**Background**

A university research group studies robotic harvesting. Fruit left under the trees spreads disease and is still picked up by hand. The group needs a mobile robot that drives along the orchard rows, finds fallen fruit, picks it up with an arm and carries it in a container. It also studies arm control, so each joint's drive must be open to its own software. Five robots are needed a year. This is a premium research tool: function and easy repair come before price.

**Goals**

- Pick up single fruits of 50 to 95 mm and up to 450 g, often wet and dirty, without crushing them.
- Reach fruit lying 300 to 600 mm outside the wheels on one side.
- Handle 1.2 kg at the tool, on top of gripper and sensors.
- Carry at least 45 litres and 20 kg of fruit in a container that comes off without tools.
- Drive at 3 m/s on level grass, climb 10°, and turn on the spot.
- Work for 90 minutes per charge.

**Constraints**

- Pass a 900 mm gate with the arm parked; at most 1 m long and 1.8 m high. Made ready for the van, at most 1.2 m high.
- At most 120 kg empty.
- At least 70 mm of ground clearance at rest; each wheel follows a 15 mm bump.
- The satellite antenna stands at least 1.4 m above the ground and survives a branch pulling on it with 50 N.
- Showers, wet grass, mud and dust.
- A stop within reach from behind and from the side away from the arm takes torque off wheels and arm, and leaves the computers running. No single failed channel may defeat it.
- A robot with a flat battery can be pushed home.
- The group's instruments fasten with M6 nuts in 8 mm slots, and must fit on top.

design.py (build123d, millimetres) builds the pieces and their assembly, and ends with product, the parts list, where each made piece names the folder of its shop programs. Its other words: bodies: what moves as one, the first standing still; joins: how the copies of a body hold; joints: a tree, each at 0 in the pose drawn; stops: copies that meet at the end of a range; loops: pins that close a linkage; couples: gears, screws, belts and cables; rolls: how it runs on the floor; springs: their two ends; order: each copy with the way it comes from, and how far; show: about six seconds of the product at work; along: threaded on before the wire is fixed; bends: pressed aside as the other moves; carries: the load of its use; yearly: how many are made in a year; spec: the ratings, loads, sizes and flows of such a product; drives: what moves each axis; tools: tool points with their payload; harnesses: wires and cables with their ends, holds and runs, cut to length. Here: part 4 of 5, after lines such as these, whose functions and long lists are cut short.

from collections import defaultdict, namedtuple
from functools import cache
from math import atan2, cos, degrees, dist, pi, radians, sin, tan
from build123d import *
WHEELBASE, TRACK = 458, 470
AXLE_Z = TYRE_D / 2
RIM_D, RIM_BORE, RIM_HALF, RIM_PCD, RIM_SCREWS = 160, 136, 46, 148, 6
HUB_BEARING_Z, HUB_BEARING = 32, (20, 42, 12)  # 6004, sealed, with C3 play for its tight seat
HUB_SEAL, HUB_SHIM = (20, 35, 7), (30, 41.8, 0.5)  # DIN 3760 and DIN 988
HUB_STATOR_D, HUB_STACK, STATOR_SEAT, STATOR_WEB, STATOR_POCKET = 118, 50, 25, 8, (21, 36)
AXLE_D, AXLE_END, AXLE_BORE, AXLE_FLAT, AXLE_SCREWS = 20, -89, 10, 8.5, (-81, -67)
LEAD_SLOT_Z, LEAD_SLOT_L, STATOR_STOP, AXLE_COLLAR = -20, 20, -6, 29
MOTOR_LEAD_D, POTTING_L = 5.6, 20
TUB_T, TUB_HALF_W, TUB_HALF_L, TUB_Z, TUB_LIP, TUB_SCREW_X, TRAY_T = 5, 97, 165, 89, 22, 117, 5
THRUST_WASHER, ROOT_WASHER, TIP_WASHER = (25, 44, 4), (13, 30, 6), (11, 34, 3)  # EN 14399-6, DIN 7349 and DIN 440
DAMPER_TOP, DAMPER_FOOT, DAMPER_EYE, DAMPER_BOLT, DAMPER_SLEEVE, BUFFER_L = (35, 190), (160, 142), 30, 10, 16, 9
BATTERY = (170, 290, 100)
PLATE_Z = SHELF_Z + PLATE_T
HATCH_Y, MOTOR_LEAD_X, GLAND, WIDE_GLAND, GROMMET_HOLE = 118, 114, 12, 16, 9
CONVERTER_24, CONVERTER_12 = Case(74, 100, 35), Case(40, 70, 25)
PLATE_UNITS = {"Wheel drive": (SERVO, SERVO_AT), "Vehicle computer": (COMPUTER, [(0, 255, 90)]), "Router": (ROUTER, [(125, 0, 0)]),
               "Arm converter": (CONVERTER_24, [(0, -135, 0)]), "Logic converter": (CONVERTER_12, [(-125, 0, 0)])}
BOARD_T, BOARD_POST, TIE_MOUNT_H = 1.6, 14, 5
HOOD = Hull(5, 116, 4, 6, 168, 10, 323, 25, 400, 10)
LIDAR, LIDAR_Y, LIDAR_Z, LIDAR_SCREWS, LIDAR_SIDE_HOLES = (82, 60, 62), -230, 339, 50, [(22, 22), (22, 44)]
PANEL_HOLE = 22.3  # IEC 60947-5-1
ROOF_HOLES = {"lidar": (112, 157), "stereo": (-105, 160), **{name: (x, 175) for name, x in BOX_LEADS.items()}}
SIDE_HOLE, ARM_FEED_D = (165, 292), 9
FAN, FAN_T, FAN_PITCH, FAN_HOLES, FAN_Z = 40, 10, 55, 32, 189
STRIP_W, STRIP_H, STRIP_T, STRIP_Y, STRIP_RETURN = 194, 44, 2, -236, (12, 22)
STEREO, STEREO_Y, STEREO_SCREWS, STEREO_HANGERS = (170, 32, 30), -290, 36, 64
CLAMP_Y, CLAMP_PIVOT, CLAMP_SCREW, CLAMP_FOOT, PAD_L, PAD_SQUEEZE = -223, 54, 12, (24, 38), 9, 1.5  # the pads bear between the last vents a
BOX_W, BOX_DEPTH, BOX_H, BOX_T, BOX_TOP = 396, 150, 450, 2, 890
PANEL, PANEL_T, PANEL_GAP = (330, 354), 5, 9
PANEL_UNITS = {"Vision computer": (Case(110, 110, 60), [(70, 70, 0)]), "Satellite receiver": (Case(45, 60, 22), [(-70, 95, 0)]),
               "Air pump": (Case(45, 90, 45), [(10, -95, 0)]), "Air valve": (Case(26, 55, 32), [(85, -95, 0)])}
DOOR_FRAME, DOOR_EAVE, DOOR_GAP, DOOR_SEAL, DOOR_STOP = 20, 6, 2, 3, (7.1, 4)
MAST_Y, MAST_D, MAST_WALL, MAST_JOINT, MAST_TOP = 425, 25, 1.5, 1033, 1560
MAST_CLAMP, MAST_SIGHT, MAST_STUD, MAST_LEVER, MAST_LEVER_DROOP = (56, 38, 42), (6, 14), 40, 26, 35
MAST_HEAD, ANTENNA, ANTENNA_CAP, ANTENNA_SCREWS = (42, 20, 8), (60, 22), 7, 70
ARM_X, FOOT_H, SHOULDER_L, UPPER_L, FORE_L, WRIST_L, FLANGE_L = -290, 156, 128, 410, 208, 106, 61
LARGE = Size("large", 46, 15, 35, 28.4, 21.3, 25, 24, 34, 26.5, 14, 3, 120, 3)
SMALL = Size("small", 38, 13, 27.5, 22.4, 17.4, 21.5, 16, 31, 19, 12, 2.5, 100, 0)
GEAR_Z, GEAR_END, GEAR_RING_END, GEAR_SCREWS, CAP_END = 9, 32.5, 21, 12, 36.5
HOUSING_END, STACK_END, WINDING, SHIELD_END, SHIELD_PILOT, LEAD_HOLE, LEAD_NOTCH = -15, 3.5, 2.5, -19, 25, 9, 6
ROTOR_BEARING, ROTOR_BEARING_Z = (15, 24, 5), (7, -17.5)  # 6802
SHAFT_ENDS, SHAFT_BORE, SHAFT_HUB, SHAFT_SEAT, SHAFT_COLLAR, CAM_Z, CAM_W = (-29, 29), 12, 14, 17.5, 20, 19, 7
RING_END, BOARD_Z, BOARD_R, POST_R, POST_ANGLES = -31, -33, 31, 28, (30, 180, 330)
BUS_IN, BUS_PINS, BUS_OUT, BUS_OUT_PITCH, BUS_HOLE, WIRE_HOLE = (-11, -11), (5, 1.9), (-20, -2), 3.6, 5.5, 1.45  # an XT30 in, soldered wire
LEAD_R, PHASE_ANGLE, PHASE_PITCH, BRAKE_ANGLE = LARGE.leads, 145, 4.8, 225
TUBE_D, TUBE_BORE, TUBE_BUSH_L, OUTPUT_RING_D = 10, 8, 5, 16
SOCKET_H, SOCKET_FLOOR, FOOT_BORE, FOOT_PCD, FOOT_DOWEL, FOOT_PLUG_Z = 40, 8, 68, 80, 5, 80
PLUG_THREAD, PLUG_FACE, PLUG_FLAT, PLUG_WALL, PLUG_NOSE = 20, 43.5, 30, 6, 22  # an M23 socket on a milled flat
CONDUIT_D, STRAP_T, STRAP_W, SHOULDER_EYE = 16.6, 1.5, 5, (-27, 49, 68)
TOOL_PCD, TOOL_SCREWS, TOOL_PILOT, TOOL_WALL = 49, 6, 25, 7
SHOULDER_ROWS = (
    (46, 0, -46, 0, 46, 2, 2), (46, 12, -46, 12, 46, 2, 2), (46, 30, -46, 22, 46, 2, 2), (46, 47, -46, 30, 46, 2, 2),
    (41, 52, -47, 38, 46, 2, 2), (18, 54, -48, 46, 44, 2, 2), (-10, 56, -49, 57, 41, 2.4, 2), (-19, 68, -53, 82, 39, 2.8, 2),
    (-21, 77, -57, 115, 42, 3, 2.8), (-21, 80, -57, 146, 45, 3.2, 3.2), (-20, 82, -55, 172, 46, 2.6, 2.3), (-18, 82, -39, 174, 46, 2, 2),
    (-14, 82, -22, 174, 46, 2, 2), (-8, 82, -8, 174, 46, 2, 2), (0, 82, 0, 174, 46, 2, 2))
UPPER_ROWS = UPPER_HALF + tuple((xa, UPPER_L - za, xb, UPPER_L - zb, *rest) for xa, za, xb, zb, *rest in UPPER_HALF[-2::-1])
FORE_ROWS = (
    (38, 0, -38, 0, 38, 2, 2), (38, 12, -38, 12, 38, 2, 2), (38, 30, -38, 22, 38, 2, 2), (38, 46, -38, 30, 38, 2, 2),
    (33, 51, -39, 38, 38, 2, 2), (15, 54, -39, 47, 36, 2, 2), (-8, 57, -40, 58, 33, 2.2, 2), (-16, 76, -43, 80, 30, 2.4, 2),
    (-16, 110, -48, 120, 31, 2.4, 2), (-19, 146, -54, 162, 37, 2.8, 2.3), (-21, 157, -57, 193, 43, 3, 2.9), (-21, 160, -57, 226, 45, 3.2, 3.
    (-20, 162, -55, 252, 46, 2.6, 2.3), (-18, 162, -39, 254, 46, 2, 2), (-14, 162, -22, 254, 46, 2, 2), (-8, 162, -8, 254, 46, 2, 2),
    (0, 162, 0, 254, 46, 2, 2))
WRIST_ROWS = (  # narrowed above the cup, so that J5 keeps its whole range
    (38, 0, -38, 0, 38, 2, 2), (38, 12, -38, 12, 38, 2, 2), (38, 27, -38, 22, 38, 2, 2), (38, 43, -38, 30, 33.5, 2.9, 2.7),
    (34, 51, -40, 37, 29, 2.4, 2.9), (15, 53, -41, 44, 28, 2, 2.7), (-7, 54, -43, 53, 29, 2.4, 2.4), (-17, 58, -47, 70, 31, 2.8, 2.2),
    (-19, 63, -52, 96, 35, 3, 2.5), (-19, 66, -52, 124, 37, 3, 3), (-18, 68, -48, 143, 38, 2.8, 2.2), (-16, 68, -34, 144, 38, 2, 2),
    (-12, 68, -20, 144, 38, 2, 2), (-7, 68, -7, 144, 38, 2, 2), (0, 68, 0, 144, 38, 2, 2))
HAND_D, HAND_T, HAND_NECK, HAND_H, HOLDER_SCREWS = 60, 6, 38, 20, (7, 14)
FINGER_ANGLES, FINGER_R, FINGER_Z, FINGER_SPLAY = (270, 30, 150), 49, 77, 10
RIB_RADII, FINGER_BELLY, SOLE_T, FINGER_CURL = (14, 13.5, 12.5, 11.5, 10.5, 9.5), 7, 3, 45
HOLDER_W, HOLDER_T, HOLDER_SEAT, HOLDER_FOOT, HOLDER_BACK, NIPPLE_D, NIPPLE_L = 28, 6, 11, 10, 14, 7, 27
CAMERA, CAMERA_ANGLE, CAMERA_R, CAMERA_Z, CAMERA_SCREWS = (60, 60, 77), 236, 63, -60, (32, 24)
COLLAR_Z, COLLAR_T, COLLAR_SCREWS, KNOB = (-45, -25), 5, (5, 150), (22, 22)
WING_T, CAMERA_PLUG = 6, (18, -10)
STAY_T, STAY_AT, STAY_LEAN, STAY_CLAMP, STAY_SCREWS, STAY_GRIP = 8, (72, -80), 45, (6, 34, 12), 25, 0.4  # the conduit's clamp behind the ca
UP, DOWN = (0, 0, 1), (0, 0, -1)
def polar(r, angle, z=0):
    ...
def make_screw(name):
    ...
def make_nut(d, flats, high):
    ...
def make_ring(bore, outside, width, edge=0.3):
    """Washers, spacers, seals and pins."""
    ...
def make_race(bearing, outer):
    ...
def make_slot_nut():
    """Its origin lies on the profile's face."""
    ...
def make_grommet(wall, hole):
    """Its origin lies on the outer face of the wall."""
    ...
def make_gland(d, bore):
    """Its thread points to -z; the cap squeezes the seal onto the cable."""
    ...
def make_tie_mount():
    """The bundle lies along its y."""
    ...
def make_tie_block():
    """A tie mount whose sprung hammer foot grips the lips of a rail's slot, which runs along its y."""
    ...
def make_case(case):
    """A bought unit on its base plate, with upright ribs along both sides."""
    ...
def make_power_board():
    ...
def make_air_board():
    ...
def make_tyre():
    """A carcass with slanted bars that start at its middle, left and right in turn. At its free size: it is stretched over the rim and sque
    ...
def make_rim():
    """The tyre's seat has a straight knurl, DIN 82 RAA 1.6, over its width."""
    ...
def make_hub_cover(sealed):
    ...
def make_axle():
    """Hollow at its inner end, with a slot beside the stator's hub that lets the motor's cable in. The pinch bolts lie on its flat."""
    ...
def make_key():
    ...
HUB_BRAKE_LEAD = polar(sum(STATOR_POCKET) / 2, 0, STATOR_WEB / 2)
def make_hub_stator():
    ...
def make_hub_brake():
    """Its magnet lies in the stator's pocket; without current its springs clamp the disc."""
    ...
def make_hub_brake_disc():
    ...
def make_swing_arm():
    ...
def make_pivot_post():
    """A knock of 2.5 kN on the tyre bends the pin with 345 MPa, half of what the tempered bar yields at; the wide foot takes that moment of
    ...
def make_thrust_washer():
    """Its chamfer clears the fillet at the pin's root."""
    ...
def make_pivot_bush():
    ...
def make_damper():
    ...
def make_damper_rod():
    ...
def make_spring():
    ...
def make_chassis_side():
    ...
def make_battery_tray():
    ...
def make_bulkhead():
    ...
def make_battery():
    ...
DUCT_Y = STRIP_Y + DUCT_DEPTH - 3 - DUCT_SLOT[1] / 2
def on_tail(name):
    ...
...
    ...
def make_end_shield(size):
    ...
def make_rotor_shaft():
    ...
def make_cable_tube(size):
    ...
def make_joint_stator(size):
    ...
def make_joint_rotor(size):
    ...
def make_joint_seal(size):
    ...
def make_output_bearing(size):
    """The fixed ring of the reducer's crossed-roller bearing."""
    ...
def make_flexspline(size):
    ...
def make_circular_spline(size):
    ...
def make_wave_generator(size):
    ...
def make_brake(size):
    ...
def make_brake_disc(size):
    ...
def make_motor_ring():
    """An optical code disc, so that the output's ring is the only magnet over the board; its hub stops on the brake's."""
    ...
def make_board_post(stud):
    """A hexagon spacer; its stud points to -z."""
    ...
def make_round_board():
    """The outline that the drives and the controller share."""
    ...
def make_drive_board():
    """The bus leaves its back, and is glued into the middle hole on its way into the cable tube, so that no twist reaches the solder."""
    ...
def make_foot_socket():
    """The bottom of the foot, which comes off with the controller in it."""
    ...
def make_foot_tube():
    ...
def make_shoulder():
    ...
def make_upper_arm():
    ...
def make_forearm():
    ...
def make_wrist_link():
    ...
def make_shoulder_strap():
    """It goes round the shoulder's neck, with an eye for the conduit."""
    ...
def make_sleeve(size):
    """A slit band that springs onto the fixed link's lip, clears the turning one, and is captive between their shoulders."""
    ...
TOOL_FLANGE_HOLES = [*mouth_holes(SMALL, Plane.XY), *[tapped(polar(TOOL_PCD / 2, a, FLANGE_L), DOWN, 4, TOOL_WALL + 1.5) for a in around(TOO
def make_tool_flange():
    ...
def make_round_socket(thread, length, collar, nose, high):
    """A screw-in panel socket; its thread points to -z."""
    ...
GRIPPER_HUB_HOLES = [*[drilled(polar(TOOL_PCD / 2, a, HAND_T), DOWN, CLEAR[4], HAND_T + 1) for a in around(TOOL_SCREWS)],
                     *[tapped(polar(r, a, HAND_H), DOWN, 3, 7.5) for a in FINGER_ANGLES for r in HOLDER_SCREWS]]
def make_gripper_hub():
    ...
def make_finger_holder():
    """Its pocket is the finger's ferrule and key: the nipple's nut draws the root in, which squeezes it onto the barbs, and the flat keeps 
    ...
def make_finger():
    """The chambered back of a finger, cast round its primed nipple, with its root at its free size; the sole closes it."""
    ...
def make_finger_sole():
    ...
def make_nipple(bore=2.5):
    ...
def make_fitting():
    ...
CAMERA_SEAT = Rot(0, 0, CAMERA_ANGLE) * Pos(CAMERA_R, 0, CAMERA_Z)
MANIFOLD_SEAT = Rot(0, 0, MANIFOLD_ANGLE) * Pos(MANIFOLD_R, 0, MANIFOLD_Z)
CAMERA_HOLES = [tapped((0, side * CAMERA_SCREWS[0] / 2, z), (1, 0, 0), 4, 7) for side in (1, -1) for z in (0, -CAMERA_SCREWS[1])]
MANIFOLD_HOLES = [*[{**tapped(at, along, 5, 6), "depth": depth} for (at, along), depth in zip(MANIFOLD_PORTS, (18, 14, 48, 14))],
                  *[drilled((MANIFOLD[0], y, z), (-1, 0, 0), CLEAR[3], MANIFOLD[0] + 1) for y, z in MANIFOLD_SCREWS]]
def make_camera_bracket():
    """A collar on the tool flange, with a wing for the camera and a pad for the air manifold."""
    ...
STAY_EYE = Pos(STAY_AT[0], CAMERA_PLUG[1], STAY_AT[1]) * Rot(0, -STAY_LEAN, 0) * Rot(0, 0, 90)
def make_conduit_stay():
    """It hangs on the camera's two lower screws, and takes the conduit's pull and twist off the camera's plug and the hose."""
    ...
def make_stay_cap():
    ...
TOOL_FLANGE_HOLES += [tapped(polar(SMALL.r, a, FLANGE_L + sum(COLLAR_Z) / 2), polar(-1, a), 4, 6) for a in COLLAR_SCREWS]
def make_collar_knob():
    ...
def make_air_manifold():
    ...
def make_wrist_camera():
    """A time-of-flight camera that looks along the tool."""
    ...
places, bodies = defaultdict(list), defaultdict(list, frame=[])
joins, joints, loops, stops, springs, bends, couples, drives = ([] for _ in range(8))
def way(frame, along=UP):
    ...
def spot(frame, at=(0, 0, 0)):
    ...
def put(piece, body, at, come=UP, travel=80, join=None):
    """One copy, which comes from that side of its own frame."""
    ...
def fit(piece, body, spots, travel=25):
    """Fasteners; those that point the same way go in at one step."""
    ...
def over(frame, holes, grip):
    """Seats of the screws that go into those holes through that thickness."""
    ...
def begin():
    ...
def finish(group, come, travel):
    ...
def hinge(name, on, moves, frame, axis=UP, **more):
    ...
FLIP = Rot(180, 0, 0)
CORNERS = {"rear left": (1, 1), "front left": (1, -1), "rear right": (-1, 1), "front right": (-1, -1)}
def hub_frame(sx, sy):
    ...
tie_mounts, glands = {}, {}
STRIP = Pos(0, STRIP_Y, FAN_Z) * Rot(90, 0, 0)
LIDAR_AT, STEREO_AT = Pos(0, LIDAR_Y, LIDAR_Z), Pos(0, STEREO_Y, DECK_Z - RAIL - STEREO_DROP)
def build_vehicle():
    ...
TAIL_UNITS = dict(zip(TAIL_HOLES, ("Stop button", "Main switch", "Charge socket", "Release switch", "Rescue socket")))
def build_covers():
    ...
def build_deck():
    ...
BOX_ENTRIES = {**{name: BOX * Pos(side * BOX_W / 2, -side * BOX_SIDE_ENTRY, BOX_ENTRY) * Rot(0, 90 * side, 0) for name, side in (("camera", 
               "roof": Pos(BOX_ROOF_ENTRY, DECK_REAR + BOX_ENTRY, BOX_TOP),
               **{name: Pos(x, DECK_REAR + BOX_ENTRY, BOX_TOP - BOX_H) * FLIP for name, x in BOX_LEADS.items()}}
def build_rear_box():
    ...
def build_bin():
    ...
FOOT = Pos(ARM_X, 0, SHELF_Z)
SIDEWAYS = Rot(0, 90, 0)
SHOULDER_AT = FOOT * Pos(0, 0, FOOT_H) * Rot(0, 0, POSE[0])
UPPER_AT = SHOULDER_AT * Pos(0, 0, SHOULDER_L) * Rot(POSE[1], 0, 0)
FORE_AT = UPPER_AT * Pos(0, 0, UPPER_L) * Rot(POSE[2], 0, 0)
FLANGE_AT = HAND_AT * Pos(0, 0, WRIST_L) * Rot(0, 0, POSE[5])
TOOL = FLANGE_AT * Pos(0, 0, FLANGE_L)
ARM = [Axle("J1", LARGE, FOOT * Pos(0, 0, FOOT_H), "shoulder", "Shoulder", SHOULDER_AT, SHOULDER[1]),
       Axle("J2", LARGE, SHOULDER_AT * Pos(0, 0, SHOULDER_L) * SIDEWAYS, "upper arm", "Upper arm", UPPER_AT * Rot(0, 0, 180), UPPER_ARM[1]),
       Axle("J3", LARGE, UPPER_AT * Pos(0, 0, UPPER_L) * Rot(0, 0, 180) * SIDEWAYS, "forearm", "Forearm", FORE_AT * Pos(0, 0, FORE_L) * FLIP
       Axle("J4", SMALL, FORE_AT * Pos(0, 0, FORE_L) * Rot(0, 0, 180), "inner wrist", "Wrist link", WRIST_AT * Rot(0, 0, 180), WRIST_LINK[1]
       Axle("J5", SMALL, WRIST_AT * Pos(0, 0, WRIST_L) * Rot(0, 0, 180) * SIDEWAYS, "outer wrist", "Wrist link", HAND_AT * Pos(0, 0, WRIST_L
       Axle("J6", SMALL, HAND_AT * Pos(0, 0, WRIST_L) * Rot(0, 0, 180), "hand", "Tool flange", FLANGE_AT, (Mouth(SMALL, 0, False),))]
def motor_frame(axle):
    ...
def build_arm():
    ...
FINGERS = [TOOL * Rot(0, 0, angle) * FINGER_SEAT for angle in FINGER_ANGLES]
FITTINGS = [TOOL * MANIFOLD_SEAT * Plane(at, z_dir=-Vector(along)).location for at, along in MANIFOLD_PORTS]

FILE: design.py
def build_hand():
    begin()
    put("Camera bracket", "hand", TOOL)
    put("Wrist camera", "hand", TOOL * CAMERA_SEAT, (1, 0, 0))
    fit("ISO7380 M4x12", "hand", over(TOOL * CAMERA_SEAT, CAMERA_HOLES[::2], WING_T))
    put("Conduit stay", "hand", TOOL * CAMERA_SEAT, DOWN, 40)
    fit("ISO7380 M4x20", "hand", over(TOOL * CAMERA_SEAT, CAMERA_HOLES[1::2], WING_T + STAY_T))
    eye = TOOL * CAMERA_SEAT * STAY_EYE
    put("Stay cap", "hand", eye, (1, 0, 0), 20)  # its screws are drawn tight once the conduit lies in it
    fit("TAPPING 2.9x19", "hand", [eye * Pos(STAY_CLAMP[0], side * STAY_SCREWS / 2) * SIDEWAYS for side in (1, -1)])
    put("Air manifold", "hand", TOOL * MANIFOLD_SEAT, (1, 0, 0))
    fit("TAPPING 2.9x25", "hand", over(TOOL * MANIFOLD_SEAT, MANIFOLD_HOLES[4:], 0), 30)
    fit("Hose fitting", "hand", FITTINGS)
    finish("wrist camera", way(TOOL), 120)
    put("Gripper hub", "hand", TOOL)
    for piece, at in zip(("Collar knob", "ISO7380 M4x8"), over(FLANGE_AT, TOOL_FLANGE_HOLES[-2:], COLLAR_T - 1)):
        fit(piece, "hand", [at])
    fit("ISO7380 M4x12", "hand", over(TOOL, GRIPPER_HUB_HOLES[:TOOL_SCREWS], 0))
    for k, (angle, seat) in enumerate(zip(FINGER_ANGLES, FINGERS), 1):
        name, frame = f"finger {k}", TOOL * Rot(0, 0, angle)
        put("Finger holder", "hand", frame)
        fit("ISO4762 M3x16", "hand", [frame * Pos(r, 0, HAND_H + HOLDER_FOOT) for r in HOLDER_SCREWS])
        begin()
        nipple = put("Air nipple", "hand", seat)
        finger = put("Finger", name, seat, travel=30, join=(nipple, "overmould"))
        put("Finger sole", name, seat * Plane.YZ.offset(-FINGER_BELLY - SOLE_T).location, DOWN, join=(finger, "glue"))
        finish(name, way(seat), 30)
        put("Nipple nut", "hand", seat * FLIP * Pos(0, 0, HOLDER_SEAT), travel=18)
        # The finger curls along its length until its tip has turned 90 degrees; a hinge at its root follows the chord
        hinge(name, "hand", name, seat * Pos(-FINGER_BELLY - SOLE_T, 0, 0), (0, -1, 0), range=[0, FINGER_CURL], flexes=finger)
        drives.append({"joint": name, "by": [nipple, finger], "rated": 0.12, "peak": 0.17, "speed": 90})  # air at 70 and 100 kPa from one valve drives all three


build_vehicle()
build_arm()
build_hand()
build_deck()
build_covers()
build_rear_box()
build_bin()


# 48 V, battery, 35 A: the logic converter (5 A fuse), and through the main relay four wheel drives (15 A each) and the arm converter (15 A).
#   Each wheel drive limits what it takes from the rail to 5 A without end and 12 A for 5 s: full torque needs less at picking speed, and so does 3 m/s on level grass.
# 24 V, arm converter, 20 A, fused 15 A on the power board: arm feed, controller, then from board to board through the joints' tubes. Every wire and contact behind the fuse bears 15 A without end.
#   J2 and J3 take 13 A to lift the rated load at full speed, and the controller plans each move within 14 A. Its chopper burns what the motors feed back.
#   Each board drives its motor, switches its brake and reads both its encoders.
# 12 V, logic converter, 12 A: vehicle computer (5 A), router and fans (3 A), rear box (7.5 A) with vision computer, pump and valve.
# Stop: two channels run through both buttons. A (12 V, made on the power board) feeds the coils of the main and enable relays and the drives' first safe-torque-off input.
#   B (48 V, 2 A) goes on through the enable relay as RELEASE: the supply of all ten brakes (1.5 A, and 1 A once the arm's are cut to holding current), the drives' second input,
#   the arm converter's enable and, through a gate on each joint's board, the enable of its bridge. No motor can feed RELEASE, so either channel alone takes all torque off and drops all brakes.
# Hand release: the tail's selector opens channel A, and lays 48 V straight on the wheels' or the arm's brakes, past the stop buttons, relays and computers.
#   It is fed from the battery or, if that is flat, from the rescue socket (2 A each). The controller then shorts the arm's dead rail, so that the motors let the arm down slowly.
# Data: both computers and the lidar meet at the router. Lidar and wrist camera are fed over Ethernet, stereo camera and receiver over USB.
Port = namedtuple("Port", "ref at turn nets")
CAN, ARM_CAN, ARM_SUPPLY, ARM_BRAKES = ["CAN_H", "CAN_L"], ["ARM_H", "ARM_L"], ["GND", "+24V"], ["RELEASE", "ARM_FREE"]
ARM_AMPS, ARM_BRAKE_AMPS, STOP_AMPS = 14, 0.7, 1.5
POWER_PORTS = {name: Port(f"J{k}", *port) for k, (name, port) in enumerate({
    "battery": ((-24, 55), 0, ["GND", "+48V"]),  # XT60 and XT30: pin 1, at the chamfered end, is minus
    **{f"{corner} drive": ((66 * sx, 56 * sy), 0, [f"+48V_{k}", "GND", *CAN, "STOP_A", "RELEASE", "WHEELS_FREE"]) for k, (corner, (sx, sy)) in enumerate(CORNERS.items(), 1)},
    "arm converter": ((-24, -56), 0, ["+48V_ARM", "GND", "+24V_RAW", "GND", "RELEASE"]), "logic converter": ((-88, -16), 270, ["+48V_LOGIC", "GND", "+12V", "GND"]),
    "arm": ((-88, 20), 270, ["+24V", "GND", *CAN, *ARM_BRAKES]), "computer": ((26, 56), 0, ["+12V_PC", "GND", *CAN]), "box feed": ((88, -2), 90, ["+12V_BOX", "GND", *CAN]),
    **{f"fan {k}": ((11 * k + 3, -56), 0, ["+12V_AUX", "GND"]) for k in (1, 2, 3)}, "router": ((88, -28), 90, ["+12V_AUX", "GND"]),
    "stop": ((8, 30), 90, ["BRAKED", "LINK_A", "+48V_STOP", "LINK_B"]), "box stop": ((88, 28), 90, ["LINK_A", "STOP_A", "LINK_B", "STOP_B"]),
    "release": ((42, 32), 0, ["+48V_HAND", "WHEELS_FREE", "ARM_FREE", "+12V_STOP", "BRAKED", "RESCUE", "GND"])}.items(), 1)}
CUTS = {  # free lengths along each harness
    "battery": [160], "drive": [110], "hub motor": [95, 168, 135], "hub brake": [26], "arm converter": [105], "logic converter": [85], "computer": [145, 125], "router": [85], "network": [260],
    "fan 1": [120, 135], "fan 2": [120, 120], "fan 3": [120, 125], "stop": [250, 200], "switch and charger": [225, 205, 230], "release": [290, 235, 295],
    "lidar": [305, 235, 240], "stereo camera": [165, 235, 255], "arm feed": [260, 145],
    "box feed": [295, 185, 205, 205], "box stop": [265, 185, 205, 295, 215], "box network": [310, 185, 205, 315],
    "arm inlet": [28, 24, 36], "large motor": [22], "small motor": [24], "large brake": [12], "small brake": [15], "J1 bus": [18, 31, 140, 30, 30],
    "J2 bus": [34, 180, 52, 52], "J3 bus": [34, 495, 50, 50], "J4 bus": [34, 270, 50, 50], "J5 bus": [34, 150, 50, 50], "J6 bus": [34, 165, 55, 55],
    "finger 1 hose": [97], "finger 2 hose": [183], "finger 3 hose": [173],
    "vision computer": [170], "pump": [125], "valve": [110, 125], "pump hose": [130], "receiver": [175], "antenna": [240, 194, 291, 165],
    "arm conduit": [242, 155, 190, 90, 520, 455, 580, 820, 51, 150]}
COLOURS, SIGNAL = ("red", "black", "yellow", "green", "blue", "white", "brown", "orange", "grey", "violet"), ("AWG24 silicone", 0.1)
harnesses = []


def socket(on, by, frame, at=(0, 0, 0), out=UP, row=(1, 0, 0), **more):
    return {"on": on, "by": by, "at": spot(frame, at), "out": way(frame, out), "row": way(frame, row), **more}


def on_unit(name, by, x, y, number=1, **more):
    """A socket in the top of a bought unit."""
    return socket(f"{name}-{number}", by, places[name][number - 1], (x, y, {**PLATE_UNITS, **PANEL_UNITS}[name][0].h), **more)


def on_board(board, ref, **more):
    return {"board": board, "ref": ref, **more}


def power(name, **more):
    return on_board("Power board-1", POWER_PORTS[name].ref, keyed="labels" if name.startswith(("fan", "battery")) else "coding pins", **more)


def tie(on, at, along, frame=Location()):
    return {"tie": on, "at": spot(frame, at), "along": way(frame, along)}


def mounted(name, bundle, **more):
    mount, at = tie_mounts[name]
    return {name: {**tie(mount, (0, 0, TIE_MOUNT_H + bundle / 2), (0, 1, 0), at), **more}}


def gripped(*names, **more):
    """Holds in the seals of those glands."""
    return {name: {"by": glands[name][0], "at": spot(glands[name][1], (0, 0, 16)), "along": way(glands[name][1]), **more} for name in names}


def wires(nets, size, amps, heavy=2, start="a", end="b", first=1, signal=SIGNAL):
    """Pin to pin; the first nets carry the current and the others are signals."""
    return [[net, f"{start}.{first + k}", f"{end}.{k + 1}", f"{size if k < heavy else signal[0]} {COLOURS[k]}", amps if k < heavy else signal[1]] for k, net in enumerate(nets)]


def cable(kind, d, start="a", end="b", nets=(), amps=0, heavy="", light=SIGNAL[1]):
    """Its first two cores carry the amps, and may be of a heavier size."""
    cores = [[net, str(k + 1), str(k + 1), *((f"{COLOURS[k]} {heavy}".strip(), amps) if k < 2 else (COLOURS[k], light))] for k, net in enumerate(nets)]
    return {"kind": kind, "d": d, "from": start, "to": end, **({"cores": cores} if cores else {})}


def hose(start="a", end="b"):
    return cable("clear PU hose", 4, start, end)


def run(*via, **more):
    return {"via": via, **more}


def harness(name, after, ends, runs, cut=None, **more):
    lengths = iter(CUTS.get(cut or name, ()))
    for each in runs:
        each["via"] = [item for stop in each["via"][:-1] for item in ((stop, next(lengths, 0)) if isinstance(stop, str) else (list(stop),))] + [each["via"][-1]]
    harnesses.append({"name": name, "after": after, "ends": ends, "runs": runs, **more})


def lead(name, after, a, b, via=(), cover=None, **more):
    """A harness of one run."""
    harness(name, after, {"a": a, "b": b}, [run("a", *via, "b", **({"cover": cover} if cover else {}))], **more)


def wire_vehicle():
    units, across = "Logic converter-1", (0, 1, 0)

    def feed(name, end, size, amps, via=(), heavy=2, **more):
        lead(name, units, power(name, amps=16), end, via, "twisted", wires=wires(POWER_PORTS[name].nets, f"{size} silicone", amps, heavy), **more)

    top = Pos(0, HATCH_Y, TUB_Z + BATTERY[2])
    lead("battery", units, power("battery"), socket("Battery-1", "XT60", top, (-20, 0, 0)), [(-22, 86, 290)],
         wires=[["GND", "a.1", "b.1", "AWG12 silicone black", 28], ["+48V", "a.2", "b.2", "AWG12 silicone red", 28]])
    for k, (corner, (sx, sy)) in enumerate(CORNERS.items(), 1):
        hub, x, y = hub_frame(sx, sy), sx * MOTOR_LEAD_X, sy * WHEELBASE / 2
        lead(f"{corner} drive", units, power(f"{corner} drive", amps=16), on_unit("Wheel drive", "pluggable 5.08 7", 0, -22 * sy, k, keyed="coding pins", amps=16),
             [(71 * sx, 88 * sy, 285)], "twisted", cut="drive", wires=wires(POWER_PORTS[f"{corner} drive"].nets, "AWG14 silicone", 5, signal=("AWG22 silicone", 0.2)))
        nets = [f"W{k}_{net}" for net in ("U", "V", "W", "5V", "0V", "HA", "HB", "HC", "BRAKE", "BRAKE_RETURN")]
        lead(f"{corner} brake", f"Hub brake-{k}", socket(f"Hub brake-{k}", "lead", hub, HUB_BRAKE_LEAD, DOWN, pitch=1.2),
             socket(f"Hub stator-{k}", "solder", hub, polar(sum(STATOR_POCKET) / 2, 26, -STATOR_WEB / 2), DOWN, pitch=2.5), cut="hub brake", wires=wires(nets[-2:], "AWG28 PTFE", 0.2))
        # The lead leaves the windings beside the hub and is threaded out and potted before the rotor goes on
        lead(f"{corner} motor", f"Hub brake-{k}", socket(f"Hub stator-{k}", "lead", hub, (STATOR_POCKET[1], 0, LEAD_SLOT_Z + 2), (-1, 0, 0), across, pitch=0.5),
             on_unit("Wheel drive", "Mini-Fit 2x5", 0, 22 * sy, k, fitted_in_place=True, keyed="labels", amps=13, after=units),  # high-current contacts
             [spot(hub, (12, 0, LEAD_SLOT_Z)), spot(hub, (0, 0, -34)), "potting", (x - 4 * sx, y, AXLE_Z + 12), (x - 14 * sx, y, 165), corner, (106 * sx, 205 * sy, 288)], "sleeve",
             holds={"potting": {"by": f"Axle potting-{k}", "at": spot(hub, (0, 0, AXLE_END + POTTING_L / 2)), "along": way(hub), "after": f"Axle potting-{k}"}, **gripped(corner, after=units)},
             cut="hub motor", wires=wires(nets, "AWG16 PTFE", 12.5, 3, signal=("AWG28 PTFE", 0.2)))
    feed("arm converter", on_unit("Arm converter", "pluggable 5.08 5", -15, 20, amps=16), "AWG14", ARM_AMPS, [(-20, -86, 290)], 4)
    feed("logic converter", on_unit("Logic converter", "pluggable 5.08 4", -5, -16, row=(0, -1, 0)), "AWG16", 10, [(-109, -16, 280)], 4)
    feed("computer", on_unit("Vehicle computer", "pluggable 5.08 4", -42, -22, row=(0, -1, 0)), "AWG18", 3, [(24, 80, 275), "computer", (22, 188, 270)], holds=mounted("computer", 5))
    feed("router", on_unit("Router", "pluggable 5.08 2", 0, 0, row=across), "AWG20", 1.3, [(106, -14, 278)])
    lead("network", units, on_unit("Router", "RJ45", -9, 27, keyed="labels"), on_unit("Vehicle computer", "RJ45", -42, -50), [(110, 60, 312), (68, 175, 330)], cables=[cable("Cat6", 5)])
    for k, (x, y) in enumerate(FAN_SPOTS, 1):
        lead(f"fan {k}", units, power(f"fan {k}"), socket(f"Fan-{k}", "lead", STRIP, (x, y, STRIP_T), DOWN, pitch=1.4), ["tape", (x / 2, DUCT_Y, PLATE_Z + 12), (x, DUCT_Y, FAN_Z + 8)], "twisted",
             holds={"tape": {"by": "tape", "on": "Arm converter-1", "at": [8 * k - 4, -155, PLATE_Z + CONVERTER_24.h + 1.6], "along": list(across)}},
             wires=wires(POWER_PORTS[f"fan {k}"].nets, "AWG24", 0.1))
    # The rear cover is wired on the bench, and plugged in before the front cover goes on
    bench, covered, boxed = tie_mounts["release"][0], "@rear cover", tie_mounts["box wall"][0]
    tail = {name: socket(f"{piece}-1", "screw", on_tail(name), (0, 0, -32), DOWN, pitch=4) for name, piece in TAIL_UNITS.items()}
    lead("stop", bench, power("stop", after=covered), tail["stop"], [(6, 60, 340), "stop", (0, 280, 330)], "twisted", holds=mounted("stop", 5),
         wires=wires(POWER_PORTS["stop"].nets, "AWG20 silicone", STOP_AMPS, 4))
    harness("switch and charger", bench, {"a": socket("Battery-1", "Mini-Fit 2x2", top, (-20, 18, 0), after=covered), "main": tail["main"], "charge": tail["charge"]},
            [run("a", (-24, 136, 330), "switch", cover="twisted"), run("switch", (-55, 280, 330), "main"), run("switch", (30, 270, 350), "charge")], holds=mounted("switch", 5.5),
            wires=wires(["ON", "ON_RETURN"], "AWG20 silicone", 0.1, end="main") + wires(["CHARGE", "CHARGE_RETURN"], "AWG18 silicone", 6, end="charge", first=3))
    nets = POWER_PORTS["release"].nets
    harness("release", bench, {"a": power("release", after=covered), "selector": tail["release"], "rescue": tail["rescue"]},
            [run("a", (30, 60, 320), (-50, 120, 355), "release", cover="twisted"), run("release", (-85, 280, 310), "selector", cover="twisted"),
             run("release", (-20, 250, 320), (70, 295, 290), "rescue")],
            holds=mounted("release", 5.5), wires=wires(nets[:5], "AWG22 silicone", 0.9, 3, end="selector") + wires(nets[5:], "AWG22 silicone", 0.9, end="rescue", first=6))
    x, y = ROOF_HOLES["lidar"]
    lead("lidar", covered, on_unit("Router", "RJ45", 0, -27, fitted_in_place=True, keyed="labels"),
         socket("Lidar-1", "M12 8", LIDAR_AT, (LIDAR[0] / 2 + 3, 12, LIDAR[2] - 10), (1, 0, 0), UP, exit=list(across), after="@front cover"),
         [(125, 10, 345), (122, y - 50, 340), (x, y, HOOD.top - 14), "lidar", (x + 14, y - 45, 468), "lidar lead", (95, -130, 420)],
         holds={**gripped("lidar"), **mounted("lidar lead", 6.2)}, cables=[cable("Cat6", 6)])
    x, y = ROOF_HOLES["stereo"]
    lead("stereo camera", covered, on_unit("Vehicle computer", "USB-A", -42, 50), socket("Stereo camera-1", "USB-C", STEREO_AT, (-60, STEREO[1], 0), across),
         [(x, y, HOOD.top - 14), "stereo", (x - 16, y - 45, 465), "stereo lead", (-100, -140, 445)],
         holds={**gripped("stereo"), **mounted("stereo lead", 4.2)}, cables=[{**cable("USB cable", 4), "amps": 0.4}])
    side = COVER_ENTRIES["arm"]
    lead("arm feed", covered, power("arm", fitted_in_place=True, amps=16), socket("Arm socket-1", "M23 6", places["Arm socket"][0], (0, 0, PLUG_NOSE), amps=20),
         [(-92, 56, 315), (-104, 130, 298), spot(side, (0, 0, -14)), "arm", (ARM_X + 45, SIDE_HOLE[0] + 8, 297)], holds=gripped("arm"),
         cables=[cable("6x0.5 hybrid cable", ARM_FEED_D, nets=POWER_PORTS["arm"].nets, amps=ARM_AMPS, heavy="2.5 mm2", light=ARM_BRAKE_AMPS)])
    for name, start, end, inside, holds, kind in (
            ("box feed", power("box feed", fitted_in_place=True), on_board("Air board-1", "J1", fitted_in_place=True, keyed="coding pins"), [(92, 425, 565)], {},
             cable("4x0.75 cable", 6.4, nets=POWER_PORTS["box feed"].nets, amps=5.2)),
            ("box stop", power("box stop", fitted_in_place=True), socket("Stop button-2", "screw", BOX_ENTRIES["stop"], (0, 0, -32), DOWN, pitch=4), [(160, 436, 580), "box wall", (115, 438, 800)],
             mounted("box wall", 6.6, after=boxed), cable("4x0.75 cable", 6.4, nets=POWER_PORTS["box stop"].nets, amps=STOP_AMPS, light=STOP_AMPS)),
            ("box network", on_unit("Router", "RJ45", 9, 27, fitted_in_place=True, keyed="labels"), on_unit("Vision computer", "RJ45", 5, -42, fitted_in_place=True, keyed="labels"),
             [(-40, 455, 620)], {}, cable("Cat6", 6))):
        x, y = ROOF_HOLES[name]
        over_board = (x / 2 + 45, POWER_PORTS[name].at[1] + 32, 330) if name in POWER_PORTS else (110, 65, 355)
        lead(name, covered, start, {**end, "after": boxed},
             [over_board, (x, y - 40, 355), (x, y, HOOD.top - 14), name, (x, y + 30, 450), (x, y + 70, 400), f"{name} tie", (x, 395, 350),
              f"{name} floor", spot(BOX_ENTRIES[name], (0, 0, -30)), *inside],
             holds={**gripped(name), **mounted(f"{name} tie", kind["d"] + 0.2, after=boxed), **gripped(f"{name} floor", after=boxed), **holds}, cables=[kind])


def through(axle):
    """Points along the middle of a link, from its first mouth on."""
    rows = {"Shoulder": SHOULDER_ROWS[6:9], "Upper arm": UPPER_ROWS[6:-6:2], "Forearm": FORE_ROWS[6:11], "Wrist link": WRIST_ROWS[6:8]}[axle.link]
    return [spot(axle.link_at, ((xa + xb) / 2, 0, (za + zb) / 2)) for xa, za, xb, zb, *_ in (rows[::-1] if axle.mouths[0].z else rows)]


def wire_arm():
    def bus(can, start, end):
        """Supply, bus and the brakes' two lines, between two lists of pins."""
        kinds = [("AWG18 silicone", ARM_AMPS)] * 2 + [("AWG26 silicone", SIGNAL[1])] * 2 + [("AWG26 silicone", ARM_BRAKE_AMPS)] * 2
        return [[net, a, b, f"{size} {colour}", amps] for net, a, b, (size, amps), colour in zip(ARM_SUPPLY + can + ARM_BRAKES, start, end, kinds, ("black", "red", *COLOURS[2:]))]

    def plugs(name, board, supply, signals, **more):
        return {f"{name} supply": on_board(board, supply, **more), f"{name} signals": on_board(board, signals, keyed="labels", **more)}

    def pins(name):
        return [f"{name} {plug}.{k + 1}" for plug, count in (("supply", 2), ("signals", 4)) for k in range(count)]

    def branches(name):
        return [run(f"{name} fork", f"{name} {plug}") for plug in ("supply", "signals")]

    def fork(name, at, along):
        return {f"{name} fork": {"at": list(at), "along": list(Vector(along).normalized())}}

    soldered, controller = [f"a.{k + 1}" for k in range(6)], "Controller board-1"
    harness("arm inlet", "Arm socket-1", {"a": socket("Arm socket-1", "lead", places["Arm socket"][0], (0, 0, -8), DOWN, pitch=2.2), **plugs("in", controller, "J1", "J3")},
            [run("a", "in fork", cover="twisted"), *branches("in")], holds=fork("in", spot(FOOT, (-1, 14, FOOT_PLUG_Z - 14)), DOWN), wires=bus(CAN, soldered[1::-1] + soldered[2:], pins("in")))
    harness("J1 bus", "Arm socket-1", {**plugs("out", controller, "J2", "J4"), **plugs("in", "Drive board-1", "J1", "J5")},
            [*branches("out"), run("out fork", *[spot(FOOT, at) for at in ((10, -20, 74), (-20, -14, 78), (-5, 4, 84))], "in fork", cover="twisted"), *branches("in")],
            holds={**fork("out", spot(FOOT, (18, 4, 60)), UP), **fork("in", spot(FOOT, (31, -3, 95)), UP)}, wires=bus(ARM_CAN, pins("out"), pins("in")))
    for k, axle in enumerate(ARM, 1):
        board, frame, size, number = f"Drive board-{k}", motor_frame(axle), axle.size, (k - 1) % 3 + 1
        winding = STACK_END - size.stack - WINDING
        phases = (size.stator - 1.5, winding + 1.3, polar(1, PHASE_ANGLE, -1)) if size.leads > size.stator else (size.leads, winding, DOWN)
        for name, on, ref, angle, (r, z, out), nets, wire, amps in (
                ("motor", "Stator", "J3", PHASE_ANGLE, phases, ["U", "V", "W"], "AWG18 PTFE", 9 if size is LARGE else 3),
                ("brake", "Brake", "J4", BRAKE_ANGLE, (size.leads, SHIELD_END - 2, DOWN), ["COIL", "BRAKE"], "AWG26 PTFE", 0.2)):
            lead(f"{axle.name} {name}", board, socket(f"{on} {size.name}-{number}", "lead", frame, polar(r, angle, z), out, polar(1, angle + 90), pitch=2),
                 on_board(board, ref, out=way(frame)), cut=f"{size.name} {name}", wires=wires(nets, wire, amps, 3))
        if axle is not ARM[-1]:  # loose wires twist in the tube and the link; both plugs reach 25 mm and more beyond the next mouth, where the actuator is plugged in before it is seated
            *middle, last = through(axle)
            harness(f"{ARM[k].name} bus", f"Output encoder ring-{k}", {"a": on_board(board, "J2", out=way(frame, DOWN)), **plugs("in", f"Drive board-{k + 1}", "J1", "J5", fitted_in_place=True)},
                    [run("a", spot(frame, (BUS_OUT[0] / 2, 0, BOARD_Z - 10)), "bead", *[spot(axle.frame, (0, 0, z)) for z in (0, CAP_END + 4)], *middle, "in fork"), *branches("in")],
                    holds={"bead": {"by": "glue", "on": board, "at": spot(frame, (0, 0, BOARD_Z - BOARD_T / 2)), "along": way(frame)}, **fork("in", last, Vector(last) - Vector(middle[-1]))},
                    wires=bus(ARM_CAN, soldered, pins("in")))
    for k, (fitting, seat, via) in enumerate(zip((FITTINGS[1], FITTINGS[2], FITTINGS[3]), FINGERS, (
            [(8, -48, -5)], [(72, -18, -58), (78, 12, -32), (46, 24, -12)], [(-5, -55, -12), (-40, -25, -12), (-42, 12, -8)])), 1):
        lead(f"finger {k} hose", "Nipple nut-3", socket(f"Hose fitting-{k + 1}", "fitting", fitting, (0, 0, 14)), socket(f"Air nipple-{k}", "fitting", seat, (0, 0, -NIPPLE_L), DOWN),
             [spot(TOOL, at) for at in via] + [spot(seat, (0, 0, z)) for z in (-62, -40)], cables=[hose()])


def wire_box():
    units = "Air valve-1"
    lead("vision computer", units, on_board("Air board-1", "J2", keyed="coding pins"), on_unit("Vision computer", "pluggable 5.08 4", -35, -42), [(50, 420, 645), (-10, 448, 685)], "twisted",
         wires=wires(POWER_PORTS["box feed"].nets, "AWG18 silicone", 4.3))
    for name, ref, amps, via in (("pump", "J3", 0.7, [(28, 425, 600)]), ("valve", "J4", 0.2, [(35, 390, 635), "valve", (-75, 395, 625)])):
        lead(name, units, on_board("Air board-1", ref, keyed="labels"), on_unit(f"Air {name}", "lead", 0, 20, pitch=2), via, "twisted",
             holds=mounted(name, 3.5) if name in via else {}, wires=wires(["+12V_BOX", name.upper()], "AWG22", amps))
    lead("pump hose", units, on_unit("Air pump", "fitting", 0, -20), on_unit("Air valve", "fitting", 0, -18), [(-48, 428, 556)], cables=[hose()])
    lead("receiver", units, on_unit("Satellite receiver", "USB-C", 0, -15), on_unit("Vision computer", "USB-A", -35, 10), [(55, 440, 750), (0, 465, 750)], cables=[{**cable("USB cable", 4), "amps": 0.2}])
    roof, beside = BOX_ENTRIES["roof"], MAST_D / 2 + 1.7
    lead("antenna", units, on_unit("Satellite receiver", "SMA", 0, 15, fitted_in_place=True), socket("Antenna-1", "lead", places["Antenna"][0], (0, ANTENNA[0] / 2, 8), (0, 1, 0)),
         [spot(roof, (0, 0, -60)), spot(roof, (0, 0, 10)), "low", (12, MAST_Y + MAST_CLAMP[1] / 2 + 3, MAST_JOINT), "middle", "high", (4, MAST_Y + 48, MAST_TOP - 12)],
         holds={name: {**tie(on, (beside, MAST_Y, z), UP), "after": "Antenna-1"} for name, on, z in (("low", "Lower mast-1", 965), ("middle", "Upper mast-1", 1150), ("high", "Upper mast-1", 1440))},
         cables=[cable("coax", 3)])
    entry, camera = BOX_ENTRIES["camera"], TOOL * CAMERA_SEAT
    harness("arm conduit", units,
            {"data": on_unit("Vision computer", "RJ45", 35, -42, fitted_in_place=True), "air": on_unit("Air valve", "fitting", 0, 0),
             "camera": socket("Wrist camera-1", "M12 8", camera, (*CAMERA_PLUG, -CAMERA[2] / 2 - 1), DOWN, (0, 1, 0), exit=way(camera, (1, 0, 0))),
             "manifold": socket("Hose fitting-1", "fitting", FITTINGS[0], (0, 0, 14))},
            [run("data", (-110, 460, 660), (-125, 445, 540), "box"), run("air", (-100, 425, 550), "box"), run("box", spot(entry), (-232, 415, 485), "deck"),
             run("deck", "rail", (-245, 150, 440), (-295, 160, 350), (-340, 125, 280), (-355, 70, 300), (-329, 50, 385), "shoulder",
                 (-327, 70, 495), (-332, 155, 490), (-267, 180, 495), (-217, 115, 525), (-205, 110, 570), "upper arm",
                 (-221, 320, 640), (-242, 420, 625), (-297, 460, 655), (-342, 390, 735), "forearm",
                 (-368, 185, 685), (-378, 200, 620), (-368, 230, 555), (-365, 150, 515), (-385, 50, 560), (-428, -25, 605), spot(camera * STAY_EYE, (0, 0, -60)), "wrist", cover="conduit 12"),
             run("wrist", "camera"), run("wrist", spot(camera, (48, 4, -62)), spot(camera, (20, 30, -62)), spot(camera, (-15, 46, -62)), "manifold")],
            holds={"box": {"at": spot(entry, (0, 0, -30)), "along": way(entry)}, "wrist": {"by": "Conduit stay-1", "at": spot(camera * STAY_EYE), "along": way(camera * STAY_EYE)},
                   **mounted("deck", 18), **mounted("rail", 18),
                   "shoulder": {"by": "Shoulder strap-1", "at": spot(SHOULDER_AT, SHOULDER_EYE), "along": list(UP)}, "upper arm": tie("Upper arm-1", (64, 0, 225), UP, UPPER_AT),
                   "forearm": tie("Forearm-1", (-52, 23, 85), DOWN, FORE_AT)},
            cables=[cable("Cat6 robot cable", 5.5, "data", "camera"), hose("air", "manifold")])


wire_vehicle()
wire_arm()
wire_box()


if __name__ == "__main__":
    assembly = Compound(children=[
        *[at * make_chassis_side() for at in places["Chassis side"]],  # Chassis side
        *[at * make_battery_tray() for at in places["Battery tray"]],  # Battery tray
        *[at * make_bulkhead() for at in places["Bulkhead"]],  # Bulkhead
        *[at * make_pivot_post() for at in places["Pivot post"]],  # Pivot post
        *[at * make_swing_arm() for at in places["Swing arm"]],  # Swing arm
        *[at * make_pivot_bush() for at in places["Pivot bush"]],  # Pivot bush
        *[at * make_thrust_washer() for at in places["Thrust washer"]],  # Thrust washer
        *[at * make_ring(*ROOT_WASHER) for at in places["Heavy washer"]],  # Heavy washer
        *[at * make_ring(*TIP_WASHER) for at in places["Wide washer"]],  # Wide washer
        *[at * make_damper() for at in places["Damper"]],  # Damper
        *[at * make_damper_rod() for at in places["Damper rod"]],  # Damper rod
        *[at * make_spring() for at in places["Damper spring"]],  # Damper spring
        *[at * make_ring(6, 14, BUFFER_L, 1) for at in places["Damper buffer"]],  # Damper buffer
        *[at * make_ring(DAMPER_BOLT + 0.1, DAMPER_SLEEVE, DAMPER_EYE) for at in places["Damper sleeve"]],  # Damper sleeve
        *[at * make_axle() for at in places["Axle"]],  # Axle
        *[at * make_ring(MOTOR_LEAD_D, AXLE_BORE - 0.04, POTTING_L, 0) for at in places["Axle potting"]],  # Axle potting
        *[at * make_key() for at in places["Key"]],  # Key
        *[at * make_hub_stator() for at in places["Hub stator"]],  # Hub stator
        *[at * make_ring(HUB_STATOR_D + 1.5, RIM_BORE - 0.1, HUB_STACK) for at in places["Hub magnet ring"]],  # Hub magnet ring
        *[at * make_hub_brake() for at in places["Hub brake"]],  # Hub brake
        *[at * make_hub_brake_disc() for at in places["Hub brake disc"]],  # Hub brake disc
        *[at * make_ring(*HUB_SHIM, 0) for at in places["Hub shim"]],  # Hub shim
        *[at * make_rim() for at in places["Rim"]],  # Rim
        *[at * make_hub_cover(True) for at in places["Inner hub cover"]],  # Inner hub cover
        *[at * make_hub_cover(False) for at in places["Outer hub cover"]],  # Outer hub cover
        *[at * make_race(HUB_BEARING, False) for at in places["Hub bearing inner"]],  # Hub bearing inner
        *[at * make_race(HUB_BEARING, True) for at in places["Hub bearing outer"]],  # Hub bearing outer
        *[at * make_ring(HUB_SEAL[0] - 1.6, HUB_SEAL[1] + 0.2, HUB_SEAL[2]) for at in places["Hub seal"]],  # Hub seal
        *[at * make_tyre() for at in places["Tyre"]],  # Tyre
        *[at * make_battery() for at in places["Battery"]],  # Battery
        *[at * make_main_plate() for at in places["Main plate"]],  # Main plate
        *[at * make_shelf() for at in places["Shelf"]],  # Shelf
        *[at * make_fan_duct() for at in places["Fan duct"]],  # Fan duct

        *[at * make_fan_strip() for at in places["Fan strip"]],  # Fan strip
        *[at * make_fan() for at in places["Fan"]],  # Fan
        *[at * make_gland(GLAND, 6.5) for at in places["Gland"]],  # Gland
        *[at * make_nut(GLAND, 17, 5) for at in places["Gland nut"]],  # Gland nut
        *[at * make_gland(WIDE_GLAND, 4.2) for at in places["Split gland"]],  # Split gland
        *[at * make_gland(WIDE_GLAND, ARM_FEED_D + 0.1) for at in places["Wide gland"]],  # Wide gland
        *[at * make_nut(WIDE_GLAND, 22, 5) for at in places["Wide gland nut"]],  # Wide gland nut
        *[at * make_tie_mount() for at in places["Tie mount"]],  # Tie mount
        *[at * make_tie_block() for at in places["Tie block"]],  # Tie block
        *[at * make_ring(3, 4.2, BOARD_POST, 0) for at in places["Standoff"]],  # Standoff
        *[at * make_power_board() for at in places["Power board"]],  # Power board
        *[at * make_case(PLATE_UNITS["Wheel drive"][0]) for at in places["Wheel drive"]],  # Wheel drive
        *[at * make_case(PLATE_UNITS["Vehicle computer"][0]) for at in places["Vehicle computer"]],  # Vehicle computer
        *[at * make_case(PLATE_UNITS["Router"][0]) for at in places["Router"]],  # Router
        *[at * make_case(PLATE_UNITS["Arm converter"][0]) for at in places["Arm converter"]],  # Arm converter
        *[at * make_case(PLATE_UNITS["Logic converter"][0]) for at in places["Logic converter"]],  # Logic converter
        *[at * make_cover(-1) for at in places["Front cover"]],  # Front cover
        *[at * make_cover(1) for at in places["Rear cover"]],  # Rear cover
        *[at * make_seam_seal() for at in places["Seam seal"]],  # Seam seal
        *[at * make_lidar() for at in places["Lidar"]],  # Lidar
        *[at * make_lidar_window() for at in places["Lidar window"]],  # Lidar window
        *[at * make_panel_unit("stop") for at in places["Stop button"]],  # Stop button
        *[at * make_panel_unit("switch") for at in places["Main switch"]],  # Main switch
        *[at * make_panel_unit("socket") for at in places["Charge socket"]],  # Charge socket
        *[at * make_panel_unit("switch") for at in places["Release switch"]],  # Release switch
        *[at * make_panel_unit("socket") for at in places["Rescue socket"]],  # Rescue socket
        *[at * make_nut(22, 27, 5) for at in places["Panel nut"]],  # Panel nut
        *[at * make_ring(0, FOOT_DOWEL, 16) for at in places["Dowel"]],  # Dowel
        *[at * make_foot_socket() for at in places["Foot socket"]],  # Foot socket
        *[at * make_foot_tube() for at in places["Foot tube"]],  # Foot tube
        *[at * make_board_post(6) for at in places["Controller post"]],  # Controller post
        *[at * make_board_post(10) for at in places["Board post"]],  # Board post
        *[at * make_round_board() for at in places["Controller board"]],  # Controller board
        *[at * make_round_socket(PLUG_THREAD, 8, 26, 23, PLUG_NOSE) for at in places["Arm socket"]],  # Arm socket
        *[at * make_housing(LARGE) for at in places["Housing large"]],  # Housing large
        *[at * make_output_cap(LARGE) for at in places["Output cap large"]],  # Output cap large
        *[at * make_joint_stator(LARGE) for at in places["Stator large"]],  # Stator large
        *[at * make_joint_rotor(LARGE) for at in places["Rotor large"]],  # Rotor large
        *[at * make_flexspline(LARGE) for at in places["Flexspline large"]],  # Flexspline large
        *[at * make_output_bearing(LARGE) for at in places["Output bearing large"]],  # Output bearing large
        *[at * make_circular_spline(LARGE) for at in places["Circular spline large"]],  # Circular spline large
        *[at * make_wave_generator(LARGE) for at in places["Wave generator large"]],  # Wave generator large
        *[at * make_joint_seal(LARGE) for at in places["Joint seal large"]],  # Joint seal large
        *[at * make_cable_tube(LARGE) for at in places["Cable tube large"]],  # Cable tube large
        *[at * make_end_shield(LARGE) for at in places["End shield large"]],  # End shield large
        *[at * make_brake(LARGE) for at in places["Brake large"]],  # Brake large
        *[at * make_brake_disc(LARGE) for at in places["Brake disc large"]],  # Brake disc large
        *[at * make_sleeve(LARGE) for at in places["Sleeve large"]],  # Sleeve large
        *[at * make_housing(SMALL) for at in places["Housing small"]],  # Housing small
        *[at * make_output_cap(SMALL) for at in places["Output cap small"]],  # Output cap small
        *[at * make_joint_stator(SMALL) for at in places["Stator small"]],  # Stator small
        *[at * make_joint_rotor(SMALL) for at in places["Rotor small"]],  # Rotor small
        *[at * make_flexspline(SMALL) for at in places["Flexspline small"]],  # Flexspline small
        *[at * make_output_bearing(SMALL) for at in places["Output bearing small"]],  # Output bearing small
        *[at * make_circular_spline(SMALL) for at in places["Circular spline small"]],  # Circular spline small
        *[at * make_wave_generator(SMALL) for at in places["Wave generator small"]],  # Wave generator small
        *[at * make_joint_seal(SMALL) for at in places["Joint seal small"]],  # Joint seal small
        *[at * make_cable_tube(SMALL) for at in places["Cable tube small"]],  # Cable tube small
        *[at * make_end_shield(SMALL) for at in places["End shield small"]],  # End shield small
        *[at * make_brake(SMALL) for at in places["Brake small"]],  # Brake small
        *[at * make_brake_disc(SMALL) for at in places["Brake disc small"]],  # Brake disc small
        *[at * make_sleeve(SMALL) for at in places["Sleeve small"]],  # Sleeve small
        *[at * make_rotor_shaft() for at in places["Rotor shaft"]],  # Rotor shaft
        *[at * make_ring(TUBE_D, SHAFT_BORE + 0.06, TUBE_BUSH_L) for at in places["Tube bush"]],  # Tube bush
        *[at * make_drive_board() for at in places["Drive board"]],  # Drive board
        *[at * make_race(ROTOR_BEARING, False) for at in places["Rotor bearing inner"]],  # Rotor bearing inner
        *[at * make_race(ROTOR_BEARING, True) for at in places["Rotor bearing outer"]],  # Rotor bearing outer
        *[at * make_ring(20, 23.8, 0.6, 0) for at in places["Wave washer"]],  # Wave washer
        *[at * make_ring(7.6, LEAD_HOLE - 0.1, HOUSING_END - SHIELD_END, 0.2) for at in places["Lead bush"]],  # Lead bush
        *[at * make_motor_ring() for at in places["Motor encoder ring"]],  # Motor encoder ring
        *[at * make_ring(TUBE_D, OUTPUT_RING_D, 1.7, 0) for at in places["Output encoder ring"]],  # Output encoder ring
        *[at * make_shoulder() for at in places["Shoulder"]],  # Shoulder
        *[at * make_upper_arm() for at in places["Upper arm"]],  # Upper arm
        *[at * make_forearm() for at in places["Forearm"]],  # Forearm
        *[at * make_wrist_link() for at in places["Wrist link"]],  # Wrist link
        *[at * make_shoulder_strap() for at in places["Shoulder strap"]],  # Shoulder strap
        *[at * make_tool_flange() for at in places["Tool flange"]],  # Tool flange
        *[at * make_camera_bracket() for at in places["Camera bracket"]],  # Camera bracket
        *[at * make_conduit_stay() for at in places["Conduit stay"]],  # Conduit stay
        *[at * make_stay_cap() for at in places["Stay cap"]],  # Stay cap
        *[at * make_collar_knob() for at in places["Collar knob"]],  # Collar knob
        *[at * make_wrist_camera() for at in places["Wrist camera"]],  # Wrist camera
        *[at * make_air_manifold() for at in places["Air manifold"]],  # Air manifold
        *[at * make_fitting() for at in places["Hose fitting"]],  # Hose fitting
        *[at * make_gripper_hub() for at in places["Gripper hub"]],  # Gripper hub
        *[at * make_finger_holder() for at in places["Finger holder"]],  # Finger holder
        *[at * make_nipple() for at in places["Air nipple"]],  # Air nipple
        *[at * make_finger() for at in places["Finger"]],  # Finger
        *[at * make_finger_sole() for at in places["Finger sole"]],  # Finger sole
        *[at * make_nut(8, 13, 4) for at in places["Nipple nut"]],  # Nipple nut
        *[at * make_support() for at in places["Right support"]],  # Right support
        *[at * make_support() for at in places["Left support"]],  # Left support
        *[at * make_cross_rail() for at in places["Cross rail"]],  # Cross rail
        *[at * make_side_rail() for at in places["Side rail"]],  # Side rail
        *[at * make_post() for at in places["Post"]],  # Post
        *[at * make_ring(6.4, 12, 1.6, 0) for at in places["Washer M6"]],  # Washer M6
        *[at * make_slot_nut() for at in places["Slot nut"]],  # Slot nut
        *[at * make_rail_cap() for at in places["Rail cap"]],  # Rail cap
        *[at * make_gusset() for at in places["Gusset"]],  # Gusset
        *[at * make_stereo_bracket() for at in places["Stereo bracket"]],  # Stereo bracket
        *[at * make_stereo_camera() for at in places["Stereo camera"]],  # Stereo camera
        *[at * make_bin_seat(1) for at in places["Bin seat A"]],  # Bin seat A
        *[at * make_bin_seat(-1) for at in places["Bin seat B"]],  # Bin seat B
        *[at * make_runner() for at in places["Bin runner"]],  # Bin runner
        *[at * make_clamp_base() for at in places["Clamp base"]],  # Clamp base
        *[at * make_clamp_lever() for at in places["Clamp lever"]],  # Clamp lever
        *[at * make_ring(0, 14, PAD_L, 1) for at in places["Clamp pad"]],  # Clamp pad
        *[at * make_clamp_grip() for at in places["Clamp grip"]],  # Clamp grip
        *[at * make_rear_box() for at in places["Rear box"]],  # Rear box
        *[at * make_box_side() for at in places["Box side"]],  # Box side
        *[at * make_door_frame() for at in places["Door frame"]],  # Door frame
        *[at * make_roof_brace() for at in places["Roof brace"]],  # Roof brace
        *[at * make_box_panel() for at in places["Box panel"]],  # Box panel
        *[at * make_box_door() for at in places["Box door"]],  # Box door
        *[at * make_door_seal() for at in places["Door seal"]],  # Door seal
        *[at * make_louvre() for at in places["Louvre"]],  # Louvre
        *[at * make_ring(5.3, 10, PANEL_GAP) for at in places["Panel spacer"]],  # Panel spacer
        *[at * make_ring(4, *DOOR_STOP, 0) for at in places["Door standoff"]],  # Door standoff
        *[at * make_grommet(BOX_T, GROMMET_HOLE) for at in places["Antenna grommet"]],  # Antenna grommet
        *[at * make_grommet(BOX_T, PANEL_HOLE) for at in places["Conduit grommet"]],  # Conduit grommet
        *[at * make_air_board() for at in places["Air board"]],  # Air board
        *[at * make_case(PANEL_UNITS["Vision computer"][0]) for at in places["Vision computer"]],  # Vision computer
        *[at * make_case(PANEL_UNITS["Satellite receiver"][0]) for at in places["Satellite receiver"]],  # Satellite receiver
        *[at * make_case(PANEL_UNITS["Air pump"][0]) for at in places["Air pump"]],  # Air pump
        *[at * make_case(PANEL_UNITS["Air valve"][0]) for at in places["Air valve"]],  # Air valve
        *[at * make_mast_foot() for at in places["Mast foot"]],  # Mast foot
        *[at * make_lower_mast() for at in places["Lower mast"]],  # Lower mast
        *[at * make_upper_mast() for at in places["Upper mast"]],  # Upper mast
        *[at * make_mast_clamp() for at in places["Mast clamp"]],  # Mast clamp
        *[at * make_mast_lever() for at in places["Mast lever"]],  # Mast lever
        *[at * make_mast_head() for at in places["Mast head"]],  # Mast head
        *[at * make_ring(4.3, 9, 0.8, 0) for at in places["Washer M4"]],  # Washer M4
        *[at * make_nut(4, 7, 5) for at in places["Nut M4"]],  # Nut M4
        *[at * make_antenna() for at in places["Antenna"]],  # Antenna
        *[at * make_bin_floor() for at in places["Bin floor"]],  # Bin floor
        *[at * make_bin_side() for at in places["Bin side"]],  # Bin side
        *[at * make_bin_end() for at in places["Bin end"]],  # Bin end
        *[at * make_handle() for at in places["Handle"]],  # Handle
        *[at * make_screw("ISO10642 M3x8") for at in places["ISO10642 M3x8"]],  # ISO10642 M3x8
        *[at * make_screw("ISO4762 M8x45") for at in places["ISO4762 M8x45"]],  # ISO4762 M8x45
        *[at * make_screw("ISO4762 M12x35") for at in places["ISO4762 M12x35"]],  # ISO4762 M12x35
        *[at * make_screw("ISO7380 M10x20") for at in places["ISO7380 M10x20"]],  # ISO7380 M10x20
        *[at * make_screw("ISO7380 M10x40") for at in places["ISO7380 M10x40"]],  # ISO7380 M10x40
        *[at * make_screw("ISO7380 M10x50") for at in places["ISO7380 M10x50"]],  # ISO7380 M10x50
        *[at * make_screw("ISO4762 M2.5x10") for at in places["ISO4762 M2.5x10"]],  # ISO4762 M2.5x10
        *[at * make_screw("ISO4762 M2.5x16") for at in places["ISO4762 M2.5x16"]],  # ISO4762 M2.5x16
        *[at * make_screw("ISO4762 M3x10") for at in places["ISO4762 M3x10"]],  # ISO4762 M3x10
        *[at * make_screw("ISO4762 M3x16") for at in places["ISO4762 M3x16"]],  # ISO4762 M3x16
        *[at * make_screw("ISO4762 M4x16") for at in places["ISO4762 M4x16"]],  # ISO4762 M4x16
        *[at * make_screw("ISO4762 M4x45") for at in places["ISO4762 M4x45"]],  # ISO4762 M4x45
        *[at * make_screw("ISO4762 M6x16") for at in places["ISO4762 M6x16"]],  # ISO4762 M6x16
        *[at * make_screw("ISO4762 M6x70") for at in places["ISO4762 M6x70"]],  # ISO4762 M6x70
        *[at * make_screw("ISO7380 M2.5x6") for at in places["ISO7380 M2.5x6"]],  # ISO7380 M2.5x6
        *[at * make_screw("ISO7380 M3x6") for at in places["ISO7380 M3x6"]],  # ISO7380 M3x6
        *[at * make_screw("ISO7380 M4x10") for at in places["ISO7380 M4x10"]],  # ISO7380 M4x10
        *[at * make_screw("ISO7380 M4x12") for at in places["ISO7380 M4x12"]],  # ISO7380 M4x12
        *[at * make_screw("ISO7380 M4x20") for at in places["ISO7380 M4x20"]],  # ISO7380 M4x20
        *[at * make_screw("ISO7380 M4x8") for at in places["ISO7380 M4x8"]],  # ISO7380 M4x8
        *[at * make_screw("ISO7380 M5x10") for at in places["ISO7380 M5x10"]],  # ISO7380 M5x10
        *[at * make_screw("ISO7380 M5x16") for at in places["ISO7380 M5x16"]],  # ISO7380 M5x16
        *[at * make_screw("ISO7380 M6x12") for at in places["ISO7380 M6x12"]],  # ISO7380 M6x12
        *[at * make_screw("ISO7380 M6x16") for at in places["ISO7380 M6x16"]],  # ISO7380 M6x16
        *[at * make_screw("ISO7380 M6x25") for at in places["ISO7380 M6x25"]],  # ISO7380 M6x25
        *[at * make_screw("ISO7380 M8x12") for at in places["ISO7380 M8x12"]],  # ISO7380 M8x12
        *[at * make_screw("ISO7380 M8x20") for at in places["ISO7380 M8x20"]],  # ISO7380 M8x20
        *[at * make_screw("TAPPING 2.9x19") for at in places["TAPPING 2.9x19"]],  # TAPPING 2.9x19
        *[at * make_screw("TAPPING 2.9x25") for at in places["TAPPING 2.9x25"]],  # TAPPING 2.9x25
        *[at * make_screw("TAPPING 2.9x9.5") for at in places["TAPPING 2.9x9.5"]],  # TAPPING 2.9x9.5
        *[at * make_screw("TAPPING 3.5x13") for at in places["TAPPING 3.5x13"]],  # TAPPING 3.5x13
        *[at * make_screw("TAPPING 3.5x19") for at in places["TAPPING 3.5x19"]],  # TAPPING 3.5x19
    ])


def made(folder, material, finish, **more):
    return {"folder": folder, "material": material, "finish": finish, **more}


def bought(name, finish, material, grams, tapped_holes=None):
    return {"bought": name, "finish": finish, "material": material, "grams": grams, **({"threads": tapped_holes} if tapped_holes else {})}
